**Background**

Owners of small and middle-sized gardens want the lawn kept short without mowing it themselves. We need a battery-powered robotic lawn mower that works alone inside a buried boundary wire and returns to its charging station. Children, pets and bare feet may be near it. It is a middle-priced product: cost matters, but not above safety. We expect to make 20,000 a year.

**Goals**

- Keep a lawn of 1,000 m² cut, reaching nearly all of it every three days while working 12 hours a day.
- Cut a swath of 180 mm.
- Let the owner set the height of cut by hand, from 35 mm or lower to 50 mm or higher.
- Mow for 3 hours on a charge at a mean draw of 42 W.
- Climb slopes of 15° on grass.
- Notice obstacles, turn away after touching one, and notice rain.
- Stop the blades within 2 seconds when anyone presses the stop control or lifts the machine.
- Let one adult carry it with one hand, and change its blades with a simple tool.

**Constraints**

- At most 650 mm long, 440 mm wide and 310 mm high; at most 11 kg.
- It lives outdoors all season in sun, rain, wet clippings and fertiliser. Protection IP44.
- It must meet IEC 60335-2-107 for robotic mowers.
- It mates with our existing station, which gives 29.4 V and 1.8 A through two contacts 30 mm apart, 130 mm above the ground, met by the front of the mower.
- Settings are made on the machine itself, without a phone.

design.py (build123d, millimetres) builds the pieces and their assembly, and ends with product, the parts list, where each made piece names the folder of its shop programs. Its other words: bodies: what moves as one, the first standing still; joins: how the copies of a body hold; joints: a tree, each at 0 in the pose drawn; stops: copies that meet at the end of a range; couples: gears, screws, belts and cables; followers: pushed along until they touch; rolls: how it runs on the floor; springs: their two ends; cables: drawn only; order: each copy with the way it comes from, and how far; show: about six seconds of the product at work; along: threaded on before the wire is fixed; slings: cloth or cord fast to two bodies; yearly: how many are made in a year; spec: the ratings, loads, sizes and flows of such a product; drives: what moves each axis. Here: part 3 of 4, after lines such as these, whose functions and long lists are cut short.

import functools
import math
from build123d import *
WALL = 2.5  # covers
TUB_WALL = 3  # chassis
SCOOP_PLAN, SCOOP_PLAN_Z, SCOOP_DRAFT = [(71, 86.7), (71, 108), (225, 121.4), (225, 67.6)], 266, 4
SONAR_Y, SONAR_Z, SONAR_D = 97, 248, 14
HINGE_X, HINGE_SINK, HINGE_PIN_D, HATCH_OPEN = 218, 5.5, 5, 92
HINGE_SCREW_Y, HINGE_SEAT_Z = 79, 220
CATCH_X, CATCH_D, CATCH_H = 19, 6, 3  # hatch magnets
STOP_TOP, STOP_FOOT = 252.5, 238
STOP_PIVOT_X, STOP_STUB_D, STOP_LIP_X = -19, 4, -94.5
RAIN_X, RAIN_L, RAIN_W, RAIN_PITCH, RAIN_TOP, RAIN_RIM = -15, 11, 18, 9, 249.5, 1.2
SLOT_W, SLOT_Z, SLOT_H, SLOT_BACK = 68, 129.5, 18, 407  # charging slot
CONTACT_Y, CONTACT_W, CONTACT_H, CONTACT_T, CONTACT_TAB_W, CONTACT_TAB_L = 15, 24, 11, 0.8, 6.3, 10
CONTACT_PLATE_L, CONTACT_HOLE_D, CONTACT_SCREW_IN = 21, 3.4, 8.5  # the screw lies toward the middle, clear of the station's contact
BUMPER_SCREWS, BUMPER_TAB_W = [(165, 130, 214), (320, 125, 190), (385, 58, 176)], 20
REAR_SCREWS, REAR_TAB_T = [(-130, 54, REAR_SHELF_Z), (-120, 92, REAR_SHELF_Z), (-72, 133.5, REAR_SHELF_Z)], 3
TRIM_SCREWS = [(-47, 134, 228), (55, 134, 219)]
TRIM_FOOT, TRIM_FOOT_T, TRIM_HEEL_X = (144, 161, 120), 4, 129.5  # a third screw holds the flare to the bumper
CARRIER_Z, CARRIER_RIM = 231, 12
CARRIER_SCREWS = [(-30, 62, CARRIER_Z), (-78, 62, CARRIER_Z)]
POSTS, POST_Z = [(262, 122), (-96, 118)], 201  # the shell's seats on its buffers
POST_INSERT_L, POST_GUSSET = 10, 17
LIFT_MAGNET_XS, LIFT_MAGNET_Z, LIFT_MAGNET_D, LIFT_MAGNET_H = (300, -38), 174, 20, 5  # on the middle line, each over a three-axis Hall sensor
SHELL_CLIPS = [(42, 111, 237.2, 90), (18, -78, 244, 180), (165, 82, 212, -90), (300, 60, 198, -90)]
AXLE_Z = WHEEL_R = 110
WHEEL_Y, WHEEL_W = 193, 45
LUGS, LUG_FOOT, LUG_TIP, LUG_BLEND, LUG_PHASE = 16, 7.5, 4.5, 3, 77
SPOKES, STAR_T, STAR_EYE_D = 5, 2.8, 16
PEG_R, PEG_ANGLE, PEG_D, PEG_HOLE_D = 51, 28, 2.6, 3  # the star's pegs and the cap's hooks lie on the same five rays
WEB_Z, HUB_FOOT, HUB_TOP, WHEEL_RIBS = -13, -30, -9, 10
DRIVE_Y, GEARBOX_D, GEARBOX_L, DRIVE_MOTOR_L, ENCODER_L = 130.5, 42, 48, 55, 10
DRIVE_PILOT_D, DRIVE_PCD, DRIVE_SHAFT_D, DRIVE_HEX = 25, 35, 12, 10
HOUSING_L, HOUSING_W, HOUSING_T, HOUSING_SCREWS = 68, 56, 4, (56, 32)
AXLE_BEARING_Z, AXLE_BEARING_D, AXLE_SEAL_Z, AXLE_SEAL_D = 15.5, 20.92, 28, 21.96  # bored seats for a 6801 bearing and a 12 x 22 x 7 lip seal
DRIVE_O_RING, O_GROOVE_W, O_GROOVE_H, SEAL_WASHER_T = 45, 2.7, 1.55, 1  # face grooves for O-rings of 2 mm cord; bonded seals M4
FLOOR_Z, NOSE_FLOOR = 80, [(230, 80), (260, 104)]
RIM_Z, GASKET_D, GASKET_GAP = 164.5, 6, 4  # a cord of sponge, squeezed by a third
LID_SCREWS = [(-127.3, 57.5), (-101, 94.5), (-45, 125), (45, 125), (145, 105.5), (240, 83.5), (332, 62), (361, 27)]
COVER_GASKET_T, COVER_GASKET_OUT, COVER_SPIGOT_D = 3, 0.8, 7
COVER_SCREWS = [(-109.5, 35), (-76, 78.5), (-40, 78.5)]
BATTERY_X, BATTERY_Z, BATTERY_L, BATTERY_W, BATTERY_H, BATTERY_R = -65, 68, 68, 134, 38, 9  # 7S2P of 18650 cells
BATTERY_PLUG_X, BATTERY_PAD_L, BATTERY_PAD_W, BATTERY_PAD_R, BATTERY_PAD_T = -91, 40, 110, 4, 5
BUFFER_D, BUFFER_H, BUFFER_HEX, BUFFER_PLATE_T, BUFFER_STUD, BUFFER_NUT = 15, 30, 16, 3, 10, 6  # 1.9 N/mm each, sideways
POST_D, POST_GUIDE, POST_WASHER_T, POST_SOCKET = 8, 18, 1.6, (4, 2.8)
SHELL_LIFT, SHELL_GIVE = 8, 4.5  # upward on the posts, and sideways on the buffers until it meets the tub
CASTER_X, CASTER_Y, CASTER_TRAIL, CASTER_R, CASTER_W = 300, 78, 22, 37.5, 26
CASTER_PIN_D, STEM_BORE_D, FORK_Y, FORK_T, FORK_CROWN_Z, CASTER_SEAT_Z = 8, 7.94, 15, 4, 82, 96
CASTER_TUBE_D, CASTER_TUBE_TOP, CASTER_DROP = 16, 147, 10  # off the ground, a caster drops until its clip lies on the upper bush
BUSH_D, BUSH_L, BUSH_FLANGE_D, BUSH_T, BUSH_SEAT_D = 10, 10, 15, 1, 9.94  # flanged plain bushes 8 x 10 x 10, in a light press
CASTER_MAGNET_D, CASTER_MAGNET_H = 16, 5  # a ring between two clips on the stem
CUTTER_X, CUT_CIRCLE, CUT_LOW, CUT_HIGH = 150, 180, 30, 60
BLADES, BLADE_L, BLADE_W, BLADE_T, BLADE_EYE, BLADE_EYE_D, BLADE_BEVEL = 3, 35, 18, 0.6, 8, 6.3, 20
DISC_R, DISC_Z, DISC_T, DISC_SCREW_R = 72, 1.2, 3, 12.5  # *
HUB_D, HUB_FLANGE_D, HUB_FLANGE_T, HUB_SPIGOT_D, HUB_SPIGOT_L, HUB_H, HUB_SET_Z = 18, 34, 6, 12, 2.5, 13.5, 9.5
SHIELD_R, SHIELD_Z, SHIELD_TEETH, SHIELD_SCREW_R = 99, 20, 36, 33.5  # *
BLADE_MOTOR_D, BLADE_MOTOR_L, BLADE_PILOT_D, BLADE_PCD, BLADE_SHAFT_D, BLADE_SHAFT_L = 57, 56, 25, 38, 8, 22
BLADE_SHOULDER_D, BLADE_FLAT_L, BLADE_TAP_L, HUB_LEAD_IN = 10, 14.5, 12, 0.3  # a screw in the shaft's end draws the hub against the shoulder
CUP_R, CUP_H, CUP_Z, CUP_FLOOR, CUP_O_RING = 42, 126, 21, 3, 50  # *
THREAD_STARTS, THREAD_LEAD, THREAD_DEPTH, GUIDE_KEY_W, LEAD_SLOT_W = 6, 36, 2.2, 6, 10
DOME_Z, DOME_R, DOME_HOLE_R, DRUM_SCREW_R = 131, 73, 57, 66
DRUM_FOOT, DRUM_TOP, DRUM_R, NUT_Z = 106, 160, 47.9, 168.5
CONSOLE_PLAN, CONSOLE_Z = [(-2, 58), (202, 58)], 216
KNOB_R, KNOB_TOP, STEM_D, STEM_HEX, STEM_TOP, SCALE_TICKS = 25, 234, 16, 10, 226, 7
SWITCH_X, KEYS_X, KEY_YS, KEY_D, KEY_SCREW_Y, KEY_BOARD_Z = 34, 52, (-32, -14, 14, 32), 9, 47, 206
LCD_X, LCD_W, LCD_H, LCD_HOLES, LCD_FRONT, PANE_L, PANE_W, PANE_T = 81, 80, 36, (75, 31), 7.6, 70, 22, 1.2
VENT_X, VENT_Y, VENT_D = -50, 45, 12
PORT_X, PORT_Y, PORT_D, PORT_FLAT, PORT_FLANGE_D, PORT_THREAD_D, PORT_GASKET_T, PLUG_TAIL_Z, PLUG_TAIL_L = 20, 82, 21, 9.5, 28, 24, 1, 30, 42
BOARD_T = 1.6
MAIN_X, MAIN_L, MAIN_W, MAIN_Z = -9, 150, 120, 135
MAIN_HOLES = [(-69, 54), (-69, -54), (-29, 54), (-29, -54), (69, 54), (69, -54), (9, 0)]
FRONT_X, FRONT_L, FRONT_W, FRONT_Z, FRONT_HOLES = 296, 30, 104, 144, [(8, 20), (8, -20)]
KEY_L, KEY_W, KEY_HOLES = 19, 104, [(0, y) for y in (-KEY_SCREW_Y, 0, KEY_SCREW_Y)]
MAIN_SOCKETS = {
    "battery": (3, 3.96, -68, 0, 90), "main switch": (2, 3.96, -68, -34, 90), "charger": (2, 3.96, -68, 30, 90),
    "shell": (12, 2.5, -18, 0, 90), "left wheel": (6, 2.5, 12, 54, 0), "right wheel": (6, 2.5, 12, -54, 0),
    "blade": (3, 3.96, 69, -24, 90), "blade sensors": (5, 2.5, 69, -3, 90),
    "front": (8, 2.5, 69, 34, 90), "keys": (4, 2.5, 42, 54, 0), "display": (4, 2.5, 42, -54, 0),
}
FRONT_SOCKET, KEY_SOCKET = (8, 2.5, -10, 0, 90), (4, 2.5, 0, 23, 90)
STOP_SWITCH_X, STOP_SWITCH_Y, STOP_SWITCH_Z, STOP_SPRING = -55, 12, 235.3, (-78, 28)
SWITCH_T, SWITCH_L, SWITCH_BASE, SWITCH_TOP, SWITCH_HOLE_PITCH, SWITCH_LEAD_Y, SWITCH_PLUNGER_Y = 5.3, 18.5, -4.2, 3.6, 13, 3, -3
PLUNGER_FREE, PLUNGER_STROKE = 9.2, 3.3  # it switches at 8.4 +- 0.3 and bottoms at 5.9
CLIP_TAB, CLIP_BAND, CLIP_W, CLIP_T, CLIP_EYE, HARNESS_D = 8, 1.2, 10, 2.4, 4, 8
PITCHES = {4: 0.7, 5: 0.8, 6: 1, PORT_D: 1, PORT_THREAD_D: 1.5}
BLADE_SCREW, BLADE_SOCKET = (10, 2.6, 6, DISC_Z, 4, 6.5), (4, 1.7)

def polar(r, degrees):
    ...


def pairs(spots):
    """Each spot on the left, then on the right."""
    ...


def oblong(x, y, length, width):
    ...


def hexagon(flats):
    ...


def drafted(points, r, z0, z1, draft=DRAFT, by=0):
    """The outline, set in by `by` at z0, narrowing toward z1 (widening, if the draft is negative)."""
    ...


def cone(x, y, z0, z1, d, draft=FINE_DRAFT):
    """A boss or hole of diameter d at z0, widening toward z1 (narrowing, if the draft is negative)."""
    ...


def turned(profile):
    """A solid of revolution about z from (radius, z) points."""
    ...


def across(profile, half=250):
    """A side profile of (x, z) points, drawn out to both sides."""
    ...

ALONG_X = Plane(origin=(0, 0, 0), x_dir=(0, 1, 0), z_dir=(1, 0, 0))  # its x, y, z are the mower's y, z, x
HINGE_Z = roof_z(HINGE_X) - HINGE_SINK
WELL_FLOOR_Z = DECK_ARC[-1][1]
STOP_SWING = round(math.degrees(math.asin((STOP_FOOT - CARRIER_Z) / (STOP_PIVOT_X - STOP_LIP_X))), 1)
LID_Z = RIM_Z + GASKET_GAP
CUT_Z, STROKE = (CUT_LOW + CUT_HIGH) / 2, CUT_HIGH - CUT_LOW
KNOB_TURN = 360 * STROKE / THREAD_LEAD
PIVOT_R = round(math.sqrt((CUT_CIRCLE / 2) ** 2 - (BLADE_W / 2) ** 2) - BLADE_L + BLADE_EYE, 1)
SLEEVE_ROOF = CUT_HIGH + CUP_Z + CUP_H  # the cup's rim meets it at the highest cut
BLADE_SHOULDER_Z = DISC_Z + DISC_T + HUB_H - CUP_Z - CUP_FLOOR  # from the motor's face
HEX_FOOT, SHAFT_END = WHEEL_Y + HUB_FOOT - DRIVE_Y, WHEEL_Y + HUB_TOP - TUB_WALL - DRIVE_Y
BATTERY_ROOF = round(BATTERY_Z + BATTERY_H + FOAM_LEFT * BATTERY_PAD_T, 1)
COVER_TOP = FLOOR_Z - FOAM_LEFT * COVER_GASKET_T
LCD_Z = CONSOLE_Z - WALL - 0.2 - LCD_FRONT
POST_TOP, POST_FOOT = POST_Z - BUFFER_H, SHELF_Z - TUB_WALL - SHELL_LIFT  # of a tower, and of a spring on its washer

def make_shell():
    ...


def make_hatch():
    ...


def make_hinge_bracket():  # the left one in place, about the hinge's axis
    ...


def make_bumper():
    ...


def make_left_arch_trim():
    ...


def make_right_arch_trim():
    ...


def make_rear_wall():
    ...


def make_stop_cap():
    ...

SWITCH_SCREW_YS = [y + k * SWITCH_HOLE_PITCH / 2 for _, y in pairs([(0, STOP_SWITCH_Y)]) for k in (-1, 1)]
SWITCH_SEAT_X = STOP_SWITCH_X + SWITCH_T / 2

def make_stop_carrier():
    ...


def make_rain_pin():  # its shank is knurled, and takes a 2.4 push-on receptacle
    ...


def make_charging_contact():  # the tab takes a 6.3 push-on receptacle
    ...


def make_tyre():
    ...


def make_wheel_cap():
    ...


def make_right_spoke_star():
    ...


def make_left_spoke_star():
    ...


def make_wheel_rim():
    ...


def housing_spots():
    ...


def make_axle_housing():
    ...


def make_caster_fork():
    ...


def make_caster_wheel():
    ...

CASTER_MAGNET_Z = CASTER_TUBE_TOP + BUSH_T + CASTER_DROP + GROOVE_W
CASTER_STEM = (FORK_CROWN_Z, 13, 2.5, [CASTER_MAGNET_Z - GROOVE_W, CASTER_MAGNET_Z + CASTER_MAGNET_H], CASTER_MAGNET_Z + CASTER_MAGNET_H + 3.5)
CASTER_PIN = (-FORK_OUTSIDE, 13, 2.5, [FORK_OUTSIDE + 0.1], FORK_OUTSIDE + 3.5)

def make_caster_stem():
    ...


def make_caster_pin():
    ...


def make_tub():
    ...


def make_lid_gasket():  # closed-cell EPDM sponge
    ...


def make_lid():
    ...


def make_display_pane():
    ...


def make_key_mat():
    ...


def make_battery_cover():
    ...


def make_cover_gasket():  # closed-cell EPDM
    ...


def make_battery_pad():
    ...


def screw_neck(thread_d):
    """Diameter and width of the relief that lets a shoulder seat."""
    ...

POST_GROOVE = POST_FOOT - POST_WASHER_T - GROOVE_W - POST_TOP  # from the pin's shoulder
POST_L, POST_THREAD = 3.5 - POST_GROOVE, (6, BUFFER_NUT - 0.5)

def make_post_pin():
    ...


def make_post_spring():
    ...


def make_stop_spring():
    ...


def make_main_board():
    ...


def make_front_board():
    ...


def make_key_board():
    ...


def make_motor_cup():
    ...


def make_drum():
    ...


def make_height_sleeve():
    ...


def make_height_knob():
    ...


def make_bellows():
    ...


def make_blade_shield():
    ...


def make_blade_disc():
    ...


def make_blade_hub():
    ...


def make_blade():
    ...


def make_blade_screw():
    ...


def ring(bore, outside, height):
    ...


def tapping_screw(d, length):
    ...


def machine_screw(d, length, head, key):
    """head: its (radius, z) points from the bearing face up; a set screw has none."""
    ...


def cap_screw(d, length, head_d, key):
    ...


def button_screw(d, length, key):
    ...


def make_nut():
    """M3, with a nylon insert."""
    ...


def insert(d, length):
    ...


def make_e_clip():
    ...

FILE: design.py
def outer_ring(inner_d, outside, width):
    r, race = inner_d / 2 + 0.05, outside / 2 - (outside - inner_d) / 5
    with BuildPart() as part:
        add(turned([(r, 0.3), (race, 0.3), (race, 0), (outside / 2 - 0.3, 0), (outside / 2, 0.3), (outside / 2, width - 0.3), (outside / 2 - 0.3, width), (race, width), (race, width - 0.3), (r, width - 0.3)]))
    return part.part


def o_ring(bore, cord):
    with BuildPart() as part:
        Torus((bore + cord) / 2, cord / 2)
    return part.part


def magnet(d, height):
    with BuildPart() as part:
        add(cone(0, 0, 0, height, d, 0))
        chamfer(part.edges().filter_by(GeomType.CIRCLE), 0.2)
    return part.part


def make_shaft_seal():
    """12 x 22 x 7, type AS; its air side lies on z = 0."""
    with BuildPart() as seal:
        add(turned([(10.65, 0), (11, 0.7), (11, 6.3), (10.65, 7), (9.8, 7), (9.6, 2), (8.1, 2), (8.5, 6.1), (7.6, 6.6), (6, 5), (7.4, 1.4), (6, 0.7), (6, 0.3), (7.5, 0)]))
    return seal.part


def make_gearbox():
    with BuildPart() as gearbox:
        add([cone(0, 0, 0, -GEARBOX_L, GEARBOX_D, 0), cone(0, 0, 0, 2.5, DRIVE_PILOT_D, 0)])
        add(cone(0, 0, 3, -15, DRIVE_SHAFT_D + 0.1, 0), mode=Mode.SUBTRACT)
        with PolarLocations(DRIVE_PCD / 2, 4, 45):
            add(cone(0, 0, 0, -8, 4, 0), mode=Mode.SUBTRACT)
    return gearbox.part


def make_wheel_motor():
    end = -GEARBOX_L - DRIVE_MOTOR_L
    with BuildPart() as motor:
        add([cone(0, 0, -GEARBOX_L, end, GEARBOX_D - 0.4, 0), cone(0, 0, end, end - ENCODER_L, GEARBOX_D - 4, 0)])
        chamfer(motor.edges().group_by(Axis.Z)[0], 1)
    return motor.part


def make_wheel_shaft():
    with BuildPart() as shaft:
        add(cone(0, 0, -14.95, HEX_FOOT - 0.5, DRIVE_SHAFT_D, 0))
        with BuildSketch(Plane.XY.offset(HEX_FOOT - 0.5)):
            Polygon(*hexagon(DRIVE_HEX), align=None)
        extrude(amount=SHAFT_END - HEX_FOOT + 0.5)
        add(cone(0, 0, SHAFT_END, SHAFT_END - 12, 5, 0), mode=Mode.SUBTRACT)
    return shaft.part


def make_blade_motor():
    """Its face lies on z = 0 and its shaft points down."""
    r = BLADE_MOTOR_D / 2
    with BuildPart() as motor:
        add(turned([(0, 30), (BLADE_SHOULDER_D / 2 + 0.05, 30), (BLADE_SHOULDER_D / 2 + 0.05, -2), (BLADE_PILOT_D / 2, -2), (BLADE_PILOT_D / 2, 0), (r, 0), (r, 10), (r - 0.5, 10), (r - 0.5, BLADE_MOTOR_L - 12),
                    (r, BLADE_MOTOR_L - 12), (r, BLADE_MOTOR_L - 2), (r - 2, BLADE_MOTOR_L), (0, BLADE_MOTOR_L)]))
        with PolarLocations(BLADE_PCD / 2, 4, 45):
            add(cone(0, 0, 0, 7, 4, 0), mode=Mode.SUBTRACT)
    return motor.part


def make_blade_shaft():
    with BuildPart() as shaft:
        add([cone(0, 0, 29.95, BLADE_SHOULDER_Z, BLADE_SHOULDER_D, 0), cone(0, 0, 0, -BLADE_SHAFT_L, BLADE_SHAFT_D, 0)])
        chamfer(shaft.edges().group_by(Axis.Z)[0], 0.5)
        with Locations((BLADE_SHAFT_D / 2, 0, BLADE_FLAT_L / 2 - BLADE_SHAFT_L)):
            Box(1, BLADE_SHAFT_D, BLADE_FLAT_L, mode=Mode.SUBTRACT)
        add(cone(0, 0, -BLADE_SHAFT_L, BLADE_TAP_L - BLADE_SHAFT_L, 4, 0), mode=Mode.SUBTRACT)
    return shaft.part


PACK_SOCKET = Pos(BATTERY_PLUG_X - BATTERY_X, 0, BATTERY_H) * Rot(0, 0, 90)


def make_battery():
    with BuildPart() as pack:
        with BuildSketch(Plane.YZ):
            with Locations((0, BATTERY_H / 2)):
                RectangleRounded(BATTERY_W, BATTERY_H, BATTERY_R)
        extrude(amount=BATTERY_L / 2, both=True)
        add(PACK_SOCKET * socket(*MAIN_SOCKETS["battery"][:2]))
    return pack.part


def make_buffer():
    """Tapped below, with a stud above; a spanner holds either plate, so that no screw is turned through the rubber."""
    tip = BUFFER_H + BUFFER_STUD
    with BuildPart() as buffer:
        add(turned([(0, 0), (BUFFER_D / 2, 0), (BUFFER_D / 2, BUFFER_H), (3, BUFFER_H), (3, tip - 0.6), (2.4, tip), (0, tip)]))
        add([drafted(hexagon(BUFFER_HEX), 0, z, z + BUFFER_PLATE_T, 0) for z in (0, BUFFER_H - BUFFER_PLATE_T)])
        add(cone(0, 0, 0, BUFFER_NUT, 6, 0), mode=Mode.SUBTRACT)
    return buffer.part


def make_bush():
    """Its flange's underside lies on z = 0; pressed in, its bore is E10."""
    bore, end = CASTER_PIN_D / 2 + 0.03, BUSH_T - BUSH_L
    with BuildPart() as bush:
        add(turned([(bore, end), (BUSH_D / 2 - 0.45, end), (BUSH_D / 2, end + 0.8), (BUSH_D / 2, 0), (BUSH_FLANGE_D / 2, 0), (BUSH_FLANGE_D / 2, BUSH_T), (bore + 0.3, BUSH_T), (bore, BUSH_T - 0.3)]))
    return bush.part


def make_sonar():
    """Its face lies on z = 0 and looks along z."""
    r = SONAR_D / 2
    with BuildPart() as head:
        add(turned([(0, -0.3), (r - 1.2, -0.3), (r - 1, 0), (r - 0.3, 0), (r, -0.4), (r, -3.6), (r + 1.2, -3.6), (r + 1.2, -5.5), (r, -5.5), (r, -16), (0, -16)]))
    return head.part


def make_switch_case():
    """A sealed plunger switch, upright: its mounting holes lie on z = 0, its length along y; its leads are moulded in below."""
    with BuildPart() as case:
        add([drafted(oblong(0, 0, SWITCH_T, SWITCH_L), 0.5, SWITCH_BASE, SWITCH_TOP, 0), cone(0, SWITCH_PLUNGER_Y, SWITCH_TOP + 1.8, SWITCH_TOP, 3.4, 15)])
        add(cone(0, SWITCH_PLUNGER_Y, 0, PLUNGER_FREE, 2.1, 0), mode=Mode.SUBTRACT)
        with BuildSketch(Plane.YZ):
            with GridLocations(SWITCH_HOLE_PITCH, 1, 2, 1):
                Circle(3.1 / 2)
        extrude(amount=4, both=True, mode=Mode.SUBTRACT)
    return case.part


def make_switch_plunger():
    with BuildPart() as plunger:
        add(cone(0, SWITCH_PLUNGER_Y, PLUNGER_STROKE + 0.05, PLUNGER_FREE, 2, 0))
        fillet(plunger.edges().group_by(Axis.Z)[-1], 0.6)
    return plunger.part


def make_harness_socket():
    """The panel's face lies on z = 0."""
    with BuildPart() as port:
        add(cone(0, 0, -14, PORT_GASKET_T, PORT_D, 0))
        split(bisect_by=Plane.YZ.offset(PORT_FLAT), keep=Keep.BOTTOM)
        add([cone(0, 0, PORT_GASKET_T, 4, PORT_FLANGE_D, 0), cone(0, 0, 4, 13, PORT_THREAD_D, 0)])
        add(cone(0, 0, 5, 13, 17.2, 0), mode=Mode.SUBTRACT)
        add(drafted(oblong(8.5, 0, 2, 2), 0, 5, 13, 0))  # the key
    return port.part


def make_socket_nut():
    with BuildPart() as nut:
        with BuildSketch():
            Polygon(*hexagon(PORT_D + 5), align=None)
        extrude(amount=4)
        Hole(PORT_D / 2)
    return nut.part


def make_harness_plug():
    """Angled, in the socket's frame; its tail points along x."""
    r, ring_r = PORT_D / 2, PORT_THREAD_D / 2
    with BuildPart() as plug:
        add(turned([(0, 5.2), (8.5, 5.2), (8.5, 13), (ring_r, 13), (ring_r, 5.5), (ring_r + 2.5, 5.5), (ring_r + 2.5, 17), (r, 19), (r, PLUG_TAIL_Z + r), (0, PLUG_TAIL_Z + r)]))
        fillet(plug.edges().group_by(Axis.Z)[-1], 4)
        add(drafted(oblong(8.5, 0, 2.3, 2.3), 0, 5, 13, 0), mode=Mode.SUBTRACT)
        add([ALONG_X * cone(0, PLUG_TAIL_Z, 0, PLUG_TAIL_L - 14, 18, 0), ALONG_X * cone(0, PLUG_TAIL_Z, PLUG_TAIL_L, PLUG_TAIL_L - 14, 15, 10)])
    return plug.part


def make_rocker_switch():
    with BuildPart() as switch:
        for length, width, z0, z1 in ((21, 15, 0, 2), (19.2, 12.9, -12.5, 0)):
            add(drafted(oblong(0, 0, length, width), 0, z0, z1, 0))
        add([drafted(oblong(x, 0, 0.8, 4.8), 0, -20, -12.5, 0) for x in (0, 7)])
        add([across([(side * 9.5, -WALL), (side * 10.2, -WALL - 0.05), (side * 9.5, -7)], 3) for side in (1, -1)])  # its two catches
        add(across([(-8.3, 2), (8.3, 2), (8.3, 5.1), (-8.3, 3)], 5))
    return switch.part


def make_lcd_board():
    with BuildPart() as board:
        with BuildSketch():
            Rectangle(LCD_W, LCD_H)
            with GridLocations(*LCD_HOLES, 2, 2):
                Circle(1.25, mode=Mode.SUBTRACT)
        extrude(amount=-BOARD_T)
        with Locations((-12, 7, -BOARD_T - 4)):
            Box(41, 19, 8)  # the I2C backpack
    return board.part


def make_lcd_screen():
    with BuildPart() as screen:
        add(drafted(oblong(0, 0, 71.3, 24.3), 0, 0, LCD_FRONT, 0))
        add(drafted(oblong(0, 0, 64.5, 16), 0, LCD_FRONT - 0.5, LCD_FRONT, 0), mode=Mode.SUBTRACT)
    return screen.part


def make_vent():
    with BuildPart() as vent:
        add(turned([(2, 0), (2, -5), (VENT_D / 2 - 0.5, -5), (VENT_D / 2, -4), (VENT_D / 2, 0), (8, 0), (8, 4), (7, 5), (0, 5), (0, 0)]))
    return vent.part


def clip_eye(d):
    """Where a P-clip holds a cable of diameter d, as x and z."""
    return CLIP_TAB + d / 2, d / 2 + CLIP_BAND

def cable_clip(d):
    """A P-clip, its screw hole on the z axis."""
    reach = clip_eye(d)[0]
    with BuildPart() as clip:
        with BuildSketch(Plane.XZ):
            with Locations(clip_eye(d)):
                Circle(d / 2 + CLIP_BAND)
            with Locations(((reach - CLIP_W / 2) / 2, CLIP_T / 2)):
                Rectangle(reach + CLIP_W / 2, CLIP_T)
            with Locations(clip_eye(d)):
                Circle(d / 2, mode=Mode.SUBTRACT)
        extrude(amount=CLIP_W / 2, both=True)
        fillet(clip.edges().filter_by(Axis.Z).group_by(Axis.X)[0], 4)
        Hole(4.4 / 2)
    return clip.part


def socket_height(pitch):
    return 16.5 if pitch > 3 else 9.8


@functools.cache
def socket(ways, pitch):
    """A keyed board socket with its plug in it; its row of pins runs along x."""
    length, width, high = (ways + 1) * pitch, 2.3 * pitch, socket_height(pitch)
    with BuildPart() as part:
        add([drafted(oblong(0, 0, length, width), 0, 0, 0.7 * high, 0), drafted(oblong(0, 0, length - 1.6, width - 1.6), 0, 0, high, 0)])
        with Locations((0, width / 2 - 0.6, 0.75 * high)):
            Box(pitch, 1.2, 0.2 * high)  # the key
    return part.part


def socket_name(ways, pitch):
    return f"{'Power' if pitch > 3 else 'Signal'} socket {ways} way"


def numbered(name, *numbers):
    """Copies by name: numbered("Blade", 3) gives the first three, numbered("Blade", 2, 3) the second and the third."""
    return [f"{name}-{k}" for k in range(numbers[0] if len(numbers) > 1 else 1, numbers[-1] + 1)]


# ---------------------------------------------------------------- places
UPSIDE_DOWN = Rot(180, 0, 0)
WHEELS = [Plane((0, side * WHEEL_Y, AXLE_Z), x_dir=(-side, 0, 0), z_dir=(0, side, 0)).location for side in (1, -1)]
DRIVES = [wheel * Pos(0, 0, DRIVE_Y - WHEEL_Y) for wheel in WHEELS]
MOTOR_SCREWS = [place * Pos(*polar(DRIVE_PCD / 2, 45 + 90 * k), HOUSING_T) for place in DRIVES for k in range(4)]
HUB_TURNS = [Rot(0, 0, (180 - 2 * PEG_ANGLE) % (360 / SPOKES)), Rot(0, 0, 0)]  # the left star is the right one's mirror image
CASTERS = [Pos(x, y, 0) for x, y in pairs([(CASTER_X, CASTER_Y)])]
CASTER_AXLE = Pos(-CASTER_TRAIL, 0, CASTER_R) * Rot(-90, 0, 0)
CUTTER = Pos(CUTTER_X, 0, 0)
CUT_PLANE = CUTTER * Pos(0, 0, CUT_Z)
MOTOR_Z, HUB_Z = CUT_Z + CUP_Z + CUP_FLOOR, CUT_Z + DISC_Z + DISC_T
BLADE_PLACES = [CUT_PLANE * Rot(0, 0, 360 * k / BLADES) * Pos(PIVOT_R, 0, 0) for k in range(BLADES)]
DRUM_PLACES = [CUTTER * Rot(0, 0, 45 + 90 * k) * Pos(DRUM_SCREW_R, 0, DOME_Z + TUB_WALL) for k in range(4)]
HARNESS_CLIP, *LEAD_CLIPS = CLIP_PLACES = [Pos(x, y, z) * Rot(0, 0, turn) * UPSIDE_DOWN for x, y, z, turn in SHELL_CLIPS]
PORT = Pos(PORT_X, PORT_Y, LID_Z + WALL)
CONTACTS = [Plane((SLOT_BACK, y, SLOT_Z), x_dir=(0, 0, -y), z_dir=(1, 0, 0)).location for _, y in pairs([(0, CONTACT_Y)])]
SWITCHES = [Pos(x, y, STOP_SWITCH_Z) for x, y in pairs([(STOP_SWITCH_X, STOP_SWITCH_Y)])]
LCD = Pos(LCD_X, 0, LCD_Z) * Rot(0, 0, -90)
POST_SEATS = [(x, y, POST_FOOT) for x, y in pairs(POSTS)]  # where the springs stand on their washers
SOCKETS = {name: (ways, pitch, Pos(MAIN_X + x, y, MAIN_Z + BOARD_T) * Rot(0, 0, turn)) for name, (ways, pitch, x, y, turn) in MAIN_SOCKETS.items()}
SOCKETS["front board"] = (*FRONT_SOCKET[:2], Pos(FRONT_X + FRONT_SOCKET[2], FRONT_SOCKET[3], FRONT_Z + BOARD_T) * Rot(0, 0, FRONT_SOCKET[4]))
SOCKETS["key board"] = (*KEY_SOCKET[:2], Pos(KEYS_X + KEY_SOCKET[2], KEY_SOCKET[3], KEY_BOARD_Z - BOARD_T) * Rot(0, 0, KEY_SOCKET[4]) * UPSIDE_DOWN)


def sockets_of(ways, pitch):
    return [place * socket(ways, pitch) for w, p, place in SOCKETS.values() if (w, p) == (ways, pitch)]


def socket_copy(name):
    alike = [n for n, s in SOCKETS.items() if s[:2] == SOCKETS[name][:2]]
    return f"{socket_name(*SOCKETS[name][:2])}-{alike.index(name) + 1}"


def from_below(spots, drop):
    return [Pos(x, y, z - drop) * UPSIDE_DOWN for x, y, z in spots]


if __name__ == "__main__":
    screw, long_screw, small_screw, tiny_screw = tapping_screw(3.9, 13), tapping_screw(3.9, 16), tapping_screw(2.9, 9.5), tapping_screw(2.2, 6.5)
    motor_screw, wheel_screw, disc_screw, contact_screw = cap_screw(4, 10, 7, 3), cap_screw(5, 14, 8.5, 4), button_screw(4, 8, 2.5), button_screw(3, 8, 2)
    tyre, rim, cap, housing = make_tyre(), make_wheel_rim(), make_wheel_cap(), make_axle_housing()
    gearbox, wheel_motor, wheel_shaft, shaft_seal, flange_seal = make_gearbox(), make_wheel_motor(), make_wheel_shaft(), make_shaft_seal(), o_ring(DRIVE_O_RING, 2)
    axle_inner, axle_outer, bush, caster_magnet = ring(12, 14.9, 5), outer_ring(14.9, 21, 5), make_bush(), ring(CASTER_PIN_D + 0.1, CASTER_MAGNET_D, CASTER_MAGNET_H)
    fork, stem, caster_wheel, caster_pin, e_clip = make_caster_fork(), make_caster_stem(), make_caster_wheel(), make_caster_pin(), make_e_clip()
    blade, blade_screw, blade_insert, washer, seal_washer = make_blade(), make_blade_screw(), insert(4, 6), ring(5.3, 10, 1), ring(4.1, 7, SEAL_WASHER_T)
    buffer, post_pin, post_spring, post_insert, post_washer = make_buffer(), make_post_pin(), make_post_spring(), insert(6, POST_INSERT_L), ring(8.4, 16, POST_WASHER_T)
    bracket, contact, nut, rain_pin, sonar, clip = make_hinge_bracket(), make_charging_contact(), make_nut(), make_rain_pin(), make_sonar(), cable_clip(CLIP_EYE)
    stop_spring, switch_case, switch_plunger, switch_screw = make_stop_spring(), make_switch_case(), make_switch_plunger(), tapping_screw(2.9, 13)
    lift_magnet, catch_magnet = magnet(LIFT_MAGNET_D, LIFT_MAGNET_H), magnet(CATCH_D, CATCH_H)
    assembly = Compound(children=[
        make_tub(),  # Tub-1
        make_lid(),  # Lid-1
        Pos(0, 0, RIM_Z + GASKET_GAP / 2) * make_lid_gasket(),  # Lid gasket-1
        *[Pos(x, y, LID_Z + WALL) * long_screw for x, y in pairs(LID_SCREWS)],  # Lid screw
        PORT * make_harness_socket(),  # Harness socket-1
        PORT * Pos(0, 0, -0.12) * ring(PORT_D, PORT_FLANGE_D, PORT_GASKET_T + 0.24),  # Socket gasket-1
        PORT * Pos(0, 0, -WALL) * UPSIDE_DOWN * make_socket_nut(),  # Socket nut-1
        PORT * make_harness_plug(),  # Harness plug-1
        Pos(VENT_X, VENT_Y, LID_Z + WALL) * make_vent(),  # Vent-1
        Pos(SWITCH_X, 0, CONSOLE_Z) * Rot(0, 0, 90) * make_rocker_switch(),  # Main switch-1
        Pos(LCD_X, 0, CONSOLE_Z - PANE_T) * make_display_pane(),  # Display pane-1
        LCD * make_lcd_board(),  # Display board-1
        LCD * make_lcd_screen(),  # Display screen-1
        *[LCD * Pos(i * LCD_HOLES[0] / 2, j * LCD_HOLES[1] / 2, -BOARD_T) * UPSIDE_DOWN * tiny_screw for i in (-1, 1) for j in (-1, 1)],  # Display screw
        Pos(KEYS_X, 0, 0) * make_key_mat(),  # Key mat-1
        Pos(KEYS_X, 0, KEY_BOARD_Z - BOARD_T) * make_key_board(),  # Key board-1
        *[Pos(KEYS_X + x, y, KEY_BOARD_Z - BOARD_T) * UPSIDE_DOWN * tapping_screw(2.9, 8) for x, y in KEY_HOLES],  # Key board screw
        Pos(MAIN_X, 0, MAIN_Z) * make_main_board(),  # Main board-1
        *[Pos(MAIN_X + x, y, MAIN_Z + BOARD_T) * small_screw for x, y in MAIN_HOLES],  # Board screw
        Pos(FRONT_X, 0, FRONT_Z) * make_front_board(),  # Front board-1
        *[Pos(FRONT_X + x, y, FRONT_Z + BOARD_T) * small_screw for x, y in FRONT_HOLES],  # Board screw
        *sockets_of(3, 3.96),  # Power socket 3 way
        *sockets_of(2, 3.96),  # Power socket 2 way
        *sockets_of(4, 2.5),  # Signal socket 4 way
        *sockets_of(5, 2.5),  # Signal socket 5 way
        *sockets_of(6, 2.5),  # Signal socket 6 way
        *sockets_of(8, 2.5),  # Signal socket 8 way
        *sockets_of(12, 2.5),  # Signal socket 12 way
        Pos(BATTERY_X, 0, BATTERY_Z) * make_battery(),  # Battery-1
        Pos(BATTERY_X, 0, BATTERY_ROOF - BATTERY_PAD_T) * make_battery_pad(),  # Battery pad-1
        make_battery_cover(),  # Battery cover-1
        Pos(0, 0, (COVER_TOP + FLOOR_Z - COVER_GASKET_T) / 2) * make_cover_gasket(),  # Cover gasket-1
        *[Pos(x, y, COVER_TOP - WALL) * UPSIDE_DOWN * screw for x, y in pairs(COVER_SCREWS)],  # Cover screw
        *[place * gearbox for place in DRIVES],  # Gearbox
        *[place * wheel_motor for place in DRIVES],  # Wheel motor
        *[place * turn * wheel_shaft for place, turn in zip(DRIVES, HUB_TURNS)],  # Wheel shaft
        *[place * housing for place in DRIVES],  # Axle housing
        *[place * Pos(0, 0, O_GROOVE_H / 2) * flange_seal for place in DRIVES],  # Flange O-ring
        *[place * Pos(0, 0, AXLE_BEARING_Z) * axle_outer for place in DRIVES],  # Axle bearing outer
        *[place * Pos(0, 0, AXLE_BEARING_Z) * axle_inner for place in DRIVES],  # Axle bearing inner
        *[place * Pos(0, 0, AXLE_SEAL_Z) * UPSIDE_DOWN * shaft_seal for place in DRIVES],  # Shaft seal
        *[place * seal_washer for place in MOTOR_SCREWS],  # Bonded seal
        *[place * Pos(0, 0, SEAL_WASHER_T) * motor_screw for place in MOTOR_SCREWS],  # Motor screw
        *[place * Pos(x, y, HOUSING_T) * long_screw for place in DRIVES for x, y in housing_spots()],  # Housing screw
        *[place * turn * rim for place, turn in zip(WHEELS, HUB_TURNS)],  # Wheel rim
        *[place * Rot(0, 0, LUG_PHASE) * tyre for place in WHEELS],  # Tyre
        *[place * Pos(0, 0, HUB_TOP) * washer for place in WHEELS],  # Wheel washer
        *[place * Pos(0, 0, HUB_TOP + 1) * wheel_screw for place in WHEELS],  # Wheel screw
        *[place * turn * cap for place, turn in zip(WHEELS, HUB_TURNS)],  # Wheel cap
        WHEELS[0] * make_left_spoke_star(),  # Left spoke star-1
        WHEELS[1] * make_right_spoke_star(),  # Right spoke star-1
        *[place * end * bush for place in CASTERS for end in (Pos(0, 0, CASTER_SEAT_Z + BUSH_T) * UPSIDE_DOWN, Pos(0, 0, CASTER_TUBE_TOP))],  # Caster bush
        *[place * fork for place in CASTERS],  # Caster fork
        *[place * stem for place in CASTERS],  # Caster stem
        *[place * CASTER_AXLE * caster_wheel for place in CASTERS],  # Caster wheel
        *[place * CASTER_AXLE * caster_pin for place in CASTERS],  # Caster pin
        *[place * CASTER_AXLE * Pos(0, 0, CASTER_PIN[3][0] + 0.02) * e_clip for place in CASTERS],  # E-clip
        *[place * Pos(0, 0, z + 0.02) * Rot(0, 0, 180) * e_clip for z in CASTER_STEM[3] for place in CASTERS],  # E-clip
        *[place * Pos(0, 0, CASTER_MAGNET_Z) * caster_magnet for place in CASTERS],  # Caster magnet
        CUTTER * make_bellows(),  # Bellows-1
        CUTTER * make_drum(),  # Drum-1
        *[place * clip for place in DRUM_PLACES[:2] + LEAD_CLIPS],  # Cable clip
        *[place * Pos(0, 0, CLIP_T * (k < 2)) * long_screw for k, place in enumerate(DRUM_PLACES)],  # Drum screw
        CUTTER * make_height_sleeve(),  # Height sleeve-1
        CUTTER * Pos(0, 0, SLEEVE_ROOF + 4.7) * o_ring(STEM_D, 2),  # Stem O-ring-1
        CUTTER * make_height_knob(),  # Height knob-1
        CUTTER * Pos(0, 0, STEM_TOP + WALL) * screw,  # Knob screw-1
        CUT_PLANE * Pos(0, 0, CUP_Z) * make_motor_cup(),  # Motor cup-1
        CUTTER * Pos(0, 0, MOTOR_Z - O_GROOVE_H / 2) * o_ring(CUP_O_RING, 2),  # Cup O-ring-1
        CUTTER * Pos(0, 0, MOTOR_Z) * make_blade_motor(),  # Blade motor-1
        CUTTER * Pos(0, 0, MOTOR_Z) * make_blade_shaft(),  # Blade shaft-1
        *[CUT_PLANE * Pos(*polar(BLADE_PCD / 2, 45 + 90 * k), CUP_Z) * UPSIDE_DOWN * cap_screw(4, 8, 7, 3) for k in range(4)],  # Blade motor screw
        CUT_PLANE * make_blade_shield(),  # Blade shield-1
        *[CUT_PLANE * Pos(*polar(SHIELD_SCREW_R, 90 * k), SHIELD_Z - WALL) * UPSIDE_DOWN * small_screw for k in range(4)],  # Shield screw
        CUTTER * Pos(0, 0, HUB_Z) * make_blade_hub(),  # Blade hub-1
        CUTTER * Pos(0, 0, HUB_Z - HUB_SPIGOT_L - 1) * ring(4.3, 12, 1),  # Hub washer-1
        CUTTER * Pos(0, 0, HUB_Z - HUB_SPIGOT_L - 1) * UPSIDE_DOWN * button_screw(4, 10, 2.5),  # Hub screw-1
        CUTTER * Pos(BLADE_SHAFT_D / 2 - 0.5 + 5, 0, HUB_Z + HUB_SET_Z) * Rot(0, 90, 0) * machine_screw(4, 5, [], 2),  # Set screw-1
        CUT_PLANE * make_blade_disc(),  # Blade disc-1
        *[CUT_PLANE * Pos(*polar(DISC_SCREW_R, (k + 0.5) * 360 / BLADES), DISC_Z) * UPSIDE_DOWN * disc_screw for k in range(BLADES)],  # Disc screw
        *[place * Pos(0, 0, DISC_Z) * UPSIDE_DOWN * blade_insert for place in BLADE_PLACES],  # Blade insert
        *[place * blade for place in BLADE_PLACES],  # Blade
        *[place * blade_screw for place in BLADE_PLACES],  # Blade screw
        make_shell(),  # Shell-1
        make_hatch(),  # Hatch-1
        *[Pos(HINGE_X, 0, HINGE_Z) * Rot(0, 0, turn) * bracket for turn in (0, 180)],  # Hinge bracket
        *[place * small_screw for place in from_below(pairs([(HINGE_X, HINGE_SCREW_Y, HINGE_SEAT_Z)]), WALL)],  # Hinge screw
        *[Pos(CATCH_X, 0, z) * catch_magnet for z in (WELL_FLOOR_Z - CATCH_H, WELL_FLOOR_Z + 0.1)],  # Catch magnet
        *[Pos(x, 0, LIFT_MAGNET_Z) * lift_magnet for x in LIFT_MAGNET_XS],  # Lift magnet
        HARNESS_CLIP * cable_clip(HARNESS_D),  # Harness clip-1
        *[place * Pos(0, 0, CLIP_T) * screw for place in CLIP_PLACES],  # Clip screw
        *[Pos(SCOOP_PLAN[0][0] + 1.5, y, SONAR_Z) * Rot(0, 90, 0) * sonar for _, y in pairs([(0, SONAR_Y)])],  # Ultrasonic head
        make_stop_cap(),  # Stop cap-1
        make_stop_carrier(),  # Stop carrier-1
        *[Pos(x, y, CARRIER_Z) * stop_spring for x, y in pairs([STOP_SPRING])],  # Stop spring
        *[place * switch_case for place in SWITCHES],  # Stop switch
        *[place * switch_plunger for place in SWITCHES],  # Switch plunger
        *[Pos(SWITCH_SEAT_X - SWITCH_T, y, STOP_SWITCH_Z) * Rot(0, -90, 0) * switch_screw for y in SWITCH_SCREW_YS],  # Switch screw
        *[Pos(RAIN_X, y, RAIN_TOP) * rain_pin for _, y in pairs([(0, RAIN_PITCH / 2)])],  # Rain pin
        *[place * screw for place in from_below(pairs(CARRIER_SCREWS), WALL)],  # Carrier screw
        make_left_arch_trim(),  # Left arch trim-1
        make_right_arch_trim(),  # Right arch trim-1
        *[place * screw for place in from_below(pairs(TRIM_SCREWS), WALL) + from_below(pairs([TRIM_FOOT]), TRIM_FOOT_T)],  # Trim screw
        make_rear_wall(),  # Rear wall-1
        *[place * screw for place in from_below(pairs(REAR_SCREWS), REAR_TAB_T)],  # Rear wall screw
        make_bumper(),  # Bumper-1
        *[place * screw for place in from_below(pairs(BUMPER_SCREWS), WALL)],  # Bumper screw
        *[place * contact for place in CONTACTS],  # Charging contact
        *[place * Pos(0, -CONTACT_SCREW_IN, CONTACT_T) * contact_screw for place in CONTACTS],  # Contact screw
        *[place * Pos(0, -CONTACT_SCREW_IN, -WALL) * UPSIDE_DOWN * nut for place in CONTACTS],  # Contact nut
        *[Pos(x, y, POST_Z) * UPSIDE_DOWN * post_insert for x, y in pairs(POSTS)],  # Post insert
        *[Pos(x, y, POST_TOP) * buffer for x, y in pairs(POSTS)],  # Buffer
        *[Pos(x, y, POST_TOP) * post_pin for x, y in pairs(POSTS)],  # Post pin
        *[Pos(*seat) * post_spring for seat in POST_SEATS],  # Post spring
        *[Pos(x, y, z - POST_WASHER_T) * post_washer for x, y, z in POST_SEATS],  # Post washer
        *[Pos(x, y, POST_TOP + POST_GROOVE + 0.02) * Rot(0, 0, 180) * e_clip for x, y in pairs(POSTS)],  # E-clip
    ])


# ---------------------------------------------------------------- the product
GREY, BLACK, SLATE = "#5b5c63 plastic", "#18191b plastic", "#2c2e33 plastic"
UP, DOWN, FORWARD, BACK, LEFT, RIGHT = [0, 0, 1], [0, 0, -1], [1, 0, 0], [-1, 0, 0], [0, 1, 0], [0, -1, 0]
SIDES = [(1, "left", LEFT, RIGHT), (2, "right", RIGHT, LEFT)]  # copy number, name, outward, inward
MADE = {
    "Shell": ("ASA", GREY), "Hatch": ("ASA", GREY), "Hinge bracket": ("PA6-GF30", BLACK), "Bumper": ("ASA", BLACK),
    "Left arch trim": ("ASA", SLATE), "Right arch trim": ("ASA", SLATE), "Rear wall": ("ASA", "#37383b plastic"),
    "Stop cap": ("ASA", "#d62a3c plastic"), "Stop carrier": ("ASA", BLACK), "Stop spring": ("stainless steel 304", "stainless steel"),
    "Rain pin": ("stainless steel 304", "stainless steel"), "Charging contact": ("brass C260", "nickel"),
    "Tub": ("PP-GF30", BLACK), "Lid": ("ASA", SLATE), "Lid gasket": ("foam", "black foam"),
    "Display pane": ("PC", "clear"), "Key mat": ("silicone", "#b9bcc2 rubber"), "Battery cover": ("PP-GF30", BLACK),
    "Cover gasket": ("foam", "black foam"), "Battery pad": ("foam", "dark grey foam"),
    "Main board": ("FR4", "green"), "Front board": ("FR4", "green"), "Key board": ("FR4", "green"),
    "Post pin": ("stainless steel 304", "stainless steel"), "Post spring": ("stainless steel 304", "stainless steel"),
    "Axle housing": ("PA6-GF30", BLACK), "Wheel rim": ("PP-GF30", BLACK), "Tyre": ("TPE", "#3a3b40 rubber"), "Wheel cap": ("ASA", "#0f1011 plastic"),
    "Left spoke star": ("ASA", "#47484c plastic"), "Right spoke star": ("ASA", "#47484c plastic"),
    "Caster fork": ("PA6-GF30", BLACK), "Caster wheel": ("PA6", SLATE), "Caster stem": ("stainless steel 304", "stainless steel"), "Caster pin": ("stainless steel 304", "stainless steel"),
    "Bellows": ("rubber EPDM", "black rubber"), "Drum": ("PP-GF30", SLATE), "Motor cup": ("acetal (POM)", "#8d9096 plastic"), "Height sleeve": ("PA6-GF30", SLATE),
    "Height knob": ("ASA", BLACK), "Blade shield": ("PP-GF30", BLACK), "Blade disc": ("PA6-GF30", SLATE), "Blade hub": ("aluminium 6061-T6", "aluminium"),
    "Blade": ("stainless steel 420", "stainless steel"), "Blade screw": ("stainless steel 304", "stainless steel"),
}
STANDARD = {
    **dict.fromkeys(["Cover screw", "Knob screw", "Carrier screw", "Trim screw", "Rear wall screw", "Bumper screw", "Clip screw"], "TAPPING 3.9x13"),
    **dict.fromkeys(["Lid screw", "Housing screw", "Drum screw"], "TAPPING 3.9x16"), **dict.fromkeys(["Board screw", "Hinge screw", "Shield screw"], "TAPPING 2.9x9.5"),
    "Key board screw": "TAPPING 2.9x8", "Display screw": "TAPPING 2.2x6.5", "Switch screw": "TAPPING 2.9x13",
    "Motor screw": "ISO4762 M4x10", "Blade motor screw": "ISO4762 M4x8", "Wheel screw": "ISO4762 M5x14", "Wheel washer": "ISO7089 M5",
    "Disc screw": "ISO7380 M4x8", "Hub screw": "ISO7380 M4x10", "Set screw": "ISO4026 M4x5", "Contact screw": "ISO7380 M3x8", "Contact nut": "ISO10511 M3",
    "Blade insert": "INSERT M4x6", "Post insert": "INSERT M6x10", "E-clip": "DIN6799 7", "Flange O-ring": f"ORING {DRIVE_O_RING}x2", "Cup O-ring": f"ORING {CUP_O_RING}x2", "Stem O-ring": f"ORING {STEM_D}x2",
    "Catch magnet": "MAGNET 6x3", "Lift magnet": "MAGNET 20x5", "Post washer": "ISO7089 M8",
}
GEAR_MOTOR = "planetary gear motor 42 mm, 24 V 15 W, 169:1, 35 rpm without load, 4.5 N m at 1.5 A, with Hall encoder, sealed output bearing and hexagon shaft"
BLADE_MOTOR = "brushless motor 57 mm, 24 V 60 W, 3000 rpm, 0.19 N m at 2.8 A, with Hall sensors, two sealed ball bearings and a shouldered shaft tapped M4"
AXLE_BEARING = "sealed ball bearing 6801-2RS, 12 x 21 x 5"
STOP_SWITCH = "sealed long-stroke plunger microswitch, normally closed, 18.5 x 5.3, overtravel 2.5, 1.2 N, IP67, 0.1 A 30 V, with moulded-in leads"
DISPLAY = "character LCD module 1602 with I2C backpack, 80 x 36, 5 V"


def thread(d, start, end, male=False):
    return {"male": male, "d": d, "pitch": PITCHES[d], "from": list(start), "to": list(end)}


def flange_threads(pcd, depth):
    return [thread(4, (*polar(pcd / 2, 45 + 90 * k), 0), (*polar(pcd / 2, 45 + 90 * k), depth)) for k in range(4)]


def unit(name, material, finish, grams, *threads):
    return {"bought": name, "material": material, "finish": finish, "grams": grams, **({"threads": list(threads)} if threads else {})}


pieces = {name: {"folder": name.lower().replace(" ", "_"), "material": material, "finish": finish} for name, (material, finish) in MADE.items()}
pieces |= {name: {"bought": size} | ({"material": "stainless steel A2", "finish": "stainless steel"} if size[:3] in ("TAP", "ISO", "DIN") else {}) for name, size in STANDARD.items()}
pieces |= {
    "Gearbox": unit(GEAR_MOTOR, "steel and aluminium", "steel", 270, *flange_threads(DRIVE_PCD, -8)),
    "Wheel motor": unit(GEAR_MOTOR, "zinc steel", "black paint", 280),
    "Wheel shaft": unit(GEAR_MOTOR, "stainless steel", "stainless steel", 50, thread(5, (0, 0, SHAFT_END), (0, 0, SHAFT_END - 12))),
    "Blade motor": unit(BLADE_MOTOR, "aluminium and steel", "aluminium", 530, *flange_threads(BLADE_PCD, 7)),
    "Blade shaft": unit(BLADE_MOTOR, "stainless steel", "stainless steel", 27, thread(4, (0, 0, -BLADE_SHAFT_L), (0, 0, BLADE_TAP_L - BLADE_SHAFT_L))),
    "Hub washer": unit("large washer ISO7093 M4, 12 x 1, stainless", "stainless steel A2", "stainless steel", 0.8),
    "Battery": unit("lithium-ion battery pack 7S2P 18650, 25.2 V 7 Ah 176 Wh, with protection board, thermistor and JST VH socket", "cells in a PVC sleeve", "#1f5fc4 plastic", 800),
    "Axle bearing outer": unit(AXLE_BEARING, "bearing steel", "steel", 4.2), "Axle bearing inner": unit(AXLE_BEARING, "bearing steel", "steel", 1.8),
    "Caster bush": unit("flanged plain bush 8 x 10 x 10, flange 15, plastic", "filled pa6 with solid lubricant", "dark grey plastic", 0.55),
    "Caster magnet": unit("ring magnet 16 x 8.1 x 5, magnetised along, neodymium, epoxy-coated", "neodymium", "black paint", 5.6),
    "Shaft seal": unit("rotary shaft seal 12 x 22 x 7, type AS, nbr", "rubber", "black rubber", 4.1),
    "Buffer": unit("outdoor buffer 15 x 30, chloroprene 45 Shore A on hexagon stainless plates, stud M6 x 10, tapped M6 x 6", "rubber and stainless steel", "black rubber", 18,
                   thread(6, (0, 0, 0), (0, 0, BUFFER_NUT)), thread(6, (0, 0, BUFFER_H), (0, 0, BUFFER_H + BUFFER_STUD), male=True)),
    "Bonded seal": unit("bonded seal M4, 4.1 x 7 x 1, nitrile", "stainless steel and nitrile", "stainless steel", 0.15),
    "Main switch": unit("sealed rocker switch 21 x 15, cut-out 19.2 x 13, 1-pole, 10 A, IP65, with panel gasket", "PA66", "black plastic", 4.5),
    "Ultrasonic head": unit("waterproof ultrasonic distance sensor 14 mm, 5 V, potted", "aluminium and ABS", "black plastic", 6),
    "Stop switch": unit(STOP_SWITCH, "pbt", "black plastic", 1.4), "Switch plunger": unit(STOP_SWITCH, "acetal", "light grey plastic", 0.03),
    "Harness socket": unit("sealed keyed panel socket SP21, 15 contacts, 5 A, IP68", "PA66 and gilt brass", "black plastic", 12,
                           thread(PORT_D, (0, 0, -14), (0, 0, 0), male=True), thread(PORT_THREAD_D, (0, 0, 4), (0, 0, 13), male=True)),
    "Socket gasket": unit("panel gasket for SP21, 21 x 28 x 1.25, silicone", "silicone", "black rubber", 0.4),
    "Socket nut": unit("panel nut for SP21, M21 x 1, nylon", "PA66", "black plastic", 1.1, thread(PORT_D, (0, 0, 0), (0, 0, 4))),
    "Harness plug": unit("sealed keyed cable plug SP21, angled, 15 contacts, 5 A, IP68, with coupling nut", "PA66 and gilt brass", "black plastic", 26, thread(PORT_THREAD_D, (0, 0, 5.5), (0, 0, 13))),
    "Display board": unit(DISPLAY, "glass-filled epoxy board", "green", 15), "Display screen": unit(DISPLAY, "glass and acrylic light guide", "blue, lit", 23),
    "Vent": unit("membrane vent 12 mm, IP67, bonded in", "PA6", "light grey plastic", 1.2),
    "Cable clip": unit("weatherproof nylon P-clip for a 4 mm bundle and a 4 mm screw", "PA66", "black plastic", 0.5),
    "Harness clip": unit("weatherproof nylon P-clip for an 8 mm cable and a 4 mm screw", "PA66", "black plastic", 0.8),
    **{socket_name(ways, pitch): unit(f"JST {'VH' if pitch > 3 else 'XH'} {ways}-way keyed board socket with plug, {10 if pitch > 3 else 3} A", "PA66 and tinned brass", "white plastic", round(ways * pitch / 10, 1))
       for ways, pitch, _ in SOCKETS.values()},
}
for name, (shoulder, thread_d, thread_l) in (("Post pin", (0, *POST_THREAD)), ("Blade screw", BLADE_SCREW[3:])):
    pieces[name]["threads"] = [thread(thread_d, (0, 0, shoulder + screw_neck(thread_d)[1]), (0, 0, shoulder + thread_l), male=True)]

SHELL_COPIES = [
    "Shell-1", "Bumper-1", "Left arch trim-1", "Right arch trim-1", "Rear wall-1", "Stop carrier-1", "Catch magnet-1", "Harness clip-1", *numbered("Cable clip", 3, 5), *numbered("E-clip", 7, 10),
    *[c for name in ("Hinge bracket", "Hinge screw", "Lift magnet", "Ultrasonic head", "Stop spring", "Stop switch", "Rain pin", "Charging contact", "Contact screw", "Contact nut") for c in numbered(name, 2)],
    *[c for name in ("Switch screw", "Carrier screw", "Clip screw", "Post insert", "Buffer", "Post pin", "Post washer") for c in numbered(name, 4)],
    *[c for name in ("Bumper screw", "Trim screw", "Rear wall screw") for c in numbered(name, 6)],
]
bodies = {
    "chassis": ["Tub-1"], "shell": SHELL_COPIES, "hatch": ["Hatch-1", "Catch magnet-2"], "stop cap": ["Stop cap-1"],
    "knob": ["Height sleeve-1", "Height knob-1", "Knob screw-1"],
    "cutter": ["Motor cup-1", "Blade motor-1", "Cup O-ring-1", "Blade shield-1", *numbered("Blade motor screw", 4), *numbered("Shield screw", 4)],
    "disc": ["Blade shaft-1", "Blade hub-1", "Set screw-1", "Hub washer-1", "Hub screw-1", "Blade disc-1", *[c for name in ("Disc screw", "Blade insert", "Blade screw") for c in numbered(name, BLADES)]],
    **{f"blade {k}": [f"Blade-{k}"] for k in range(1, BLADES + 1)},
}
joins = [
    ["Display pane-1", "Lid-1", "glue"], ["Vent-1", "Lid-1", "glue"], ["Main switch-1", "Lid-1", "snap"], ["Battery pad-1", "Battery-1", "glue"],
    ["Catch magnet-1", "Shell-1", "glue"], ["Catch magnet-2", "Hatch-1", "glue"], ["Lift magnet-1", "Shell-1", "glue"], ["Lift magnet-2", "Stop carrier-1", "glue"],
    *[[socket_copy(name), {"front board": "Front board-1", "key board": "Key board-1"}.get(name, "Main board-1"), "solder"] for name in SOCKETS],
    *[[c, "Tub-1", "press"] for c in numbered("Caster bush", 4)], *[[f"E-clip-{k + 6}", f"Post pin-{k}", "snap"] for k in range(1, 5)],
    # The inserts are knurled, and melted into their holes
    *[[c, "Blade disc-1", "press"] for c in numbered("Blade insert", BLADES)], *[[c, "Shell-1", "press"] for c in numbered("Post insert", 4)],
    # Medium-strength threadlocker on the machine screws that turn or shake; the wheel screws take 0.8 N m, and the hexagons carry the drive
    # The blade screws carry a dry locking patch instead, and are renewed with the blades
    ["Set screw-1", "Blade hub-1", "glue"], ["Hub screw-1", "Blade shaft-1", "glue"],
    *[[c, "Blade hub-1", "glue"] for c in numbered("Disc screw", BLADES)], *[[c, "Blade motor-1", "glue"] for c in numbered("Blade motor screw", 4)],
    *[[f"{screw}-{k}", f"{nut}-{k}", "glue"] for screw, nut, count in (("Blade screw", "Blade insert", BLADES), ("Post pin", "Buffer", 4), ("Buffer", "Post insert", 4), ("Wheel screw", "Wheel shaft", 2))
      for k in range(1, count + 1)],
    *[[f"Motor screw-{k + 1}", f"Gearbox-{k // 4 + 1}", "glue"] for k in range(8)],
]
joints = [
    {"name": "knob", "type": "hinge", "on": "chassis", "moves": "knob", "at": [CUTTER_X, 0, CONSOLE_Z], "axis": DOWN, "range": [-KNOB_TURN / 2, KNOB_TURN / 2], "holds_by": ["Stem O-ring-1", "Height sleeve-1"]},
    {"name": "height", "type": "slide", "on": "chassis", "moves": "cutter", "at": [CUTTER_X, 0, DOME_Z], "axis": UP, "range": [-STROKE / 2, STROKE / 2]},
    {"name": "disc", "type": "hinge", "on": "cutter", "moves": "disc", "at": [CUTTER_X, 0, MOTOR_Z], "axis": DOWN},  # clockwise from above, so that drag tightens the hub's screw
    *[{"name": f"blade {k}", "type": "hinge", "on": "disc", "moves": f"blade {k}", "at": list(place.position), "axis": UP} for k, place in enumerate(BLADE_PLACES, 1)],
    {"name": "shell lift", "type": "slide", "on": "chassis", "moves": "shell", "at": list(POST_SEATS[0]), "axis": UP, "range": [0, SHELL_LIFT]},
    {"name": "hatch", "type": "hinge", "on": "shell", "moves": "hatch", "at": [HINGE_X, 0, HINGE_Z], "axis": LEFT, "range": [0, HATCH_OPEN], "holds_by": "hand"},  # magnets keep it shut; open, it leans past centre
    {"name": "stop", "type": "hinge", "on": "shell", "moves": "stop cap", "at": [STOP_PIVOT_X, 0, STOP_FOOT], "axis": RIGHT, "range": [0, STOP_SWING]},
]
drive_steps, caster_steps, wheel_steps, caster_stops = [], [], [], []


def put(copies, way=None, travel=25):
    return {"put": [copies] if isinstance(copies, str) else copies, **({"from": way, "travel": travel} if way else {})}

for n, side, outward, inward in SIDES:
    star, caster_y = f"{side.capitalize()} spoke star-1", outward[1] * CASTER_Y
    lower, upper, drop_clip, top_clip = f"Caster bush-{2 * n - 1}", f"Caster bush-{2 * n}", f"E-clip-{n + 2}", f"E-clip-{n + 4}"
    bodies[f"{side} wheel"] = [star, *[f"{name}-{n}" for name in ("Wheel shaft", "Axle bearing inner", "Wheel rim", "Tyre", "Wheel washer", "Wheel screw", "Wheel cap")]]
    bodies[f"{side} caster"] = [f"Caster fork-{n}", f"Caster stem-{n}", f"Caster pin-{n}", f"E-clip-{n}", drop_clip, f"Caster magnet-{n}", top_clip]
    bodies[f"{side} caster wheel"] = [f"Caster wheel-{n}"]
    bodies[f"{side} switch plunger"] = [f"Switch plunger-{n}"]
    joins += [
        [f"Tyre-{n}", f"Wheel rim-{n}", "overmould"], [f"Wheel cap-{n}", f"Wheel rim-{n}", "snap"], [star, f"Wheel cap-{n}", "glue"],
        [f"Axle bearing outer-{n}", f"Axle housing-{n}", "press"], [f"Shaft seal-{n}", f"Axle housing-{n}", "press"],
        [f"Caster stem-{n}", f"Caster fork-{n}", "press"], [f"Caster pin-{n}", f"Caster fork-{n}", "press"],
        [f"E-clip-{n}", f"Caster pin-{n}", "snap"], [drop_clip, f"Caster stem-{n}", "snap"], [top_clip, f"Caster stem-{n}", "snap"],
        [f"Ultrasonic head-{n}", "Shell-1", "glue"], [f"Rain pin-{n}", "Stop carrier-1", "press"],
    ]
    joints += [
        {"name": f"{side} wheel", "type": "hinge", "on": "chassis", "moves": f"{side} wheel", "at": [0, outward[1] * DRIVE_Y, AXLE_Z], "axis": LEFT},
        {"name": f"{side} caster", "type": "turn-slide", "on": "chassis", "moves": f"{side} caster", "at": [CASTER_X, caster_y, CASTER_SEAT_Z], "axis": DOWN, "range": [0, CASTER_DROP],
         "holds_by": "load", "lifted": True},
        {"name": f"{side} caster wheel", "type": "hinge", "on": f"{side} caster", "moves": f"{side} caster wheel", "at": [CASTER_X - CASTER_TRAIL, caster_y, CASTER_R], "axis": LEFT},
        {"name": f"{side} switch plunger", "type": "slide", "on": "shell", "moves": f"{side} switch plunger", "at": [STOP_SWITCH_X, outward[1] * STOP_SWITCH_Y + SWITCH_PLUNGER_Y, STOP_SWITCH_Z],
         "axis": DOWN, "range": [0, PLUNGER_STROKE]},
    ]
    caster_stops += [{"joint": f"{side} caster.slide", "at": 0, "between": [f"Caster fork-{n}", lower]}, {"joint": f"{side} caster.slide", "at": CASTER_DROP, "between": [drop_clip, upper]}]
    drive_steps += [
        {"group": f"{side} drive", "steps": [
            put(f"Axle housing-{n}"), put([f"Axle bearing outer-{n}", f"Axle bearing inner-{n}"], outward), put(f"Shaft seal-{n}", outward), put(f"Flange O-ring-{n}", inward),
            put([f"Gearbox-{n}", f"Wheel motor-{n}", f"Wheel shaft-{n}"], inward, 60), put(numbered("Bonded seal", 4 * n - 3, 4 * n), outward, 35),
            put(numbered("Motor screw", 4 * n - 3, 4 * n), outward, 35)]},
        put(f"@{side} drive", outward, 150), put(numbered("Housing screw", 4 * n - 3, 4 * n), outward, 40),
    ]
    caster_steps += [
        put(lower, DOWN, 60), put(upper, UP, 40),
        {"group": f"{side} caster", "steps": [
            put(f"Caster fork-{n}"), put(f"Caster stem-{n}", DOWN, 145), put(f"Caster wheel-{n}", DOWN, 60), put(f"Caster pin-{n}", RIGHT, 50), put(f"E-clip-{n}", BACK)]},
        put(f"@{side} caster", DOWN, 125), put(drop_clip, FORWARD, 14), put(f"Caster magnet-{n}", UP), put(top_clip, FORWARD, 14),
    ]
    wheel_steps += [
        {"group": f"{side} wheel", "steps": [put(f"Wheel rim-{n}"), {"put": [f"Tyre-{n}"], "in_place": "poured"}]},  # the tyre is injected round the rim
        put(f"@{side} wheel", outward, 60), put(f"Wheel washer-{n}", outward), put(f"Wheel screw-{n}", outward, 35),
        {"group": f"{side} cap", "steps": [put(f"Wheel cap-{n}"), put(star, outward)]}, put(f"@{side} cap", outward, 30),
    ]

order = [
    put("Tub-1"), put("Bellows-1", UP, 110), put("Drum-1", UP, 70), put(numbered("Cable clip", 2), UP, 40), put(numbered("Drum screw", 4), UP, 50),
    {"group": "cup", "steps": [put("Motor cup-1"), put("Cup O-ring-1", UP, 130), put(["Blade motor-1", "Blade shaft-1"], UP, 150), put(numbered("Blade motor screw", 4), DOWN)]},
    put("@cup", UP, 130), put("Height sleeve-1", UP, 40) | {"lead": THREAD_LEAD, "at": [CUTTER_X, 0, NUT_Z]},
    *drive_steps, *caster_steps,
    {"group": "main board", "steps": [put("Main board-1"), put([socket_copy(name) for name in MAIN_SOCKETS], UP)]},
    {"group": "front board", "steps": [put("Front board-1"), put(socket_copy("front board"), UP)]},
    put("@main board", UP, 45), put("@front board", UP, 45), put(numbered("Board screw", len(MAIN_HOLES + FRONT_HOLES)), UP, 45),
    {"group": "key board", "steps": [put("Key board-1"), put(socket_copy("key board"), DOWN)]},
    {"group": "lid", "steps": [
        put("Lid-1"), put(["Display pane-1", "Main switch-1", "Socket gasket-1", "Vent-1"], UP), put("Harness socket-1", UP, 60), put("Socket nut-1", DOWN),
        put(["Key mat-1", "Stem O-ring-1", "Lid gasket-1"], DOWN, 60), put("@key board", DOWN, 60),
        put(["Display board-1", "Display screen-1"], DOWN, 60), put([*numbered("Key board screw", 3), *numbered("Display screw", 4)], DOWN, 60)]},
    put("@lid", UP, 70), put(numbered("Lid screw", 2 * len(LID_SCREWS)), UP, 60), put("Height knob-1", UP), put("Knob screw-1", UP),
    {"group": "hatch", "steps": [put("Hatch-1"), put("Catch magnet-2", DOWN)]},
    {"group": "carrier", "steps": [
        put("Stop carrier-1"), *[put([f"Stop switch-{n}", f"Switch plunger-{n}"], UP) for n in (1, 2)], put(numbered("Switch screw", 4), BACK, 50),
        put([*numbered("Rain pin", 2), *numbered("Stop spring", 2)], UP), put("Lift magnet-2", DOWN)]},
    {"group": "bumper", "steps": [put("Bumper-1"), put(numbered("Charging contact", 2), FORWARD, 35), put(numbered("Contact screw", 2), FORWARD, 30), put(numbered("Contact nut", 2), BACK)]},
    *[{"group": f"post {k}", "steps": [put(f"Buffer-{k}"), put(f"Post pin-{k}", DOWN)]} for k in range(1, 5)],
    {"group": "shell", "steps": [
        put("Shell-1"), put([*numbered("Post insert", 4), "Lift magnet-1"], DOWN, 100), put("Catch magnet-1", UP, 30), put(numbered("Ultrasonic head", 2), BACK, 12),
        put("@hatch", UP, 60), *[{"put": [f"Hinge bracket-{n}"], "path": [[0, 5.5 * outward[1], 0], [0, 0, -90]]} for n, _, outward, _ in SIDES], put(numbered("Hinge screw", 2), DOWN, 90),
        put("Stop cap-1", DOWN, 40), put("@carrier", DOWN, 40), put(numbered("Carrier screw", 4), DOWN, 30),
        put(["Harness clip-1", *numbered("Cable clip", 3, 5)], DOWN, 110), put(numbered("Clip screw", 4), DOWN, 110),
        put("@bumper", DOWN, 80), put(numbered("Bumper screw", 6), DOWN, 120), put(["Left arch trim-1", "Right arch trim-1"], DOWN, 130), put(numbered("Trim screw", 6), DOWN, 30),
        put("Rear wall-1", DOWN, 40), put(numbered("Rear wall screw", 6), DOWN, 120), *[put(f"@post {k}", DOWN, 110) for k in range(1, 5)]]},
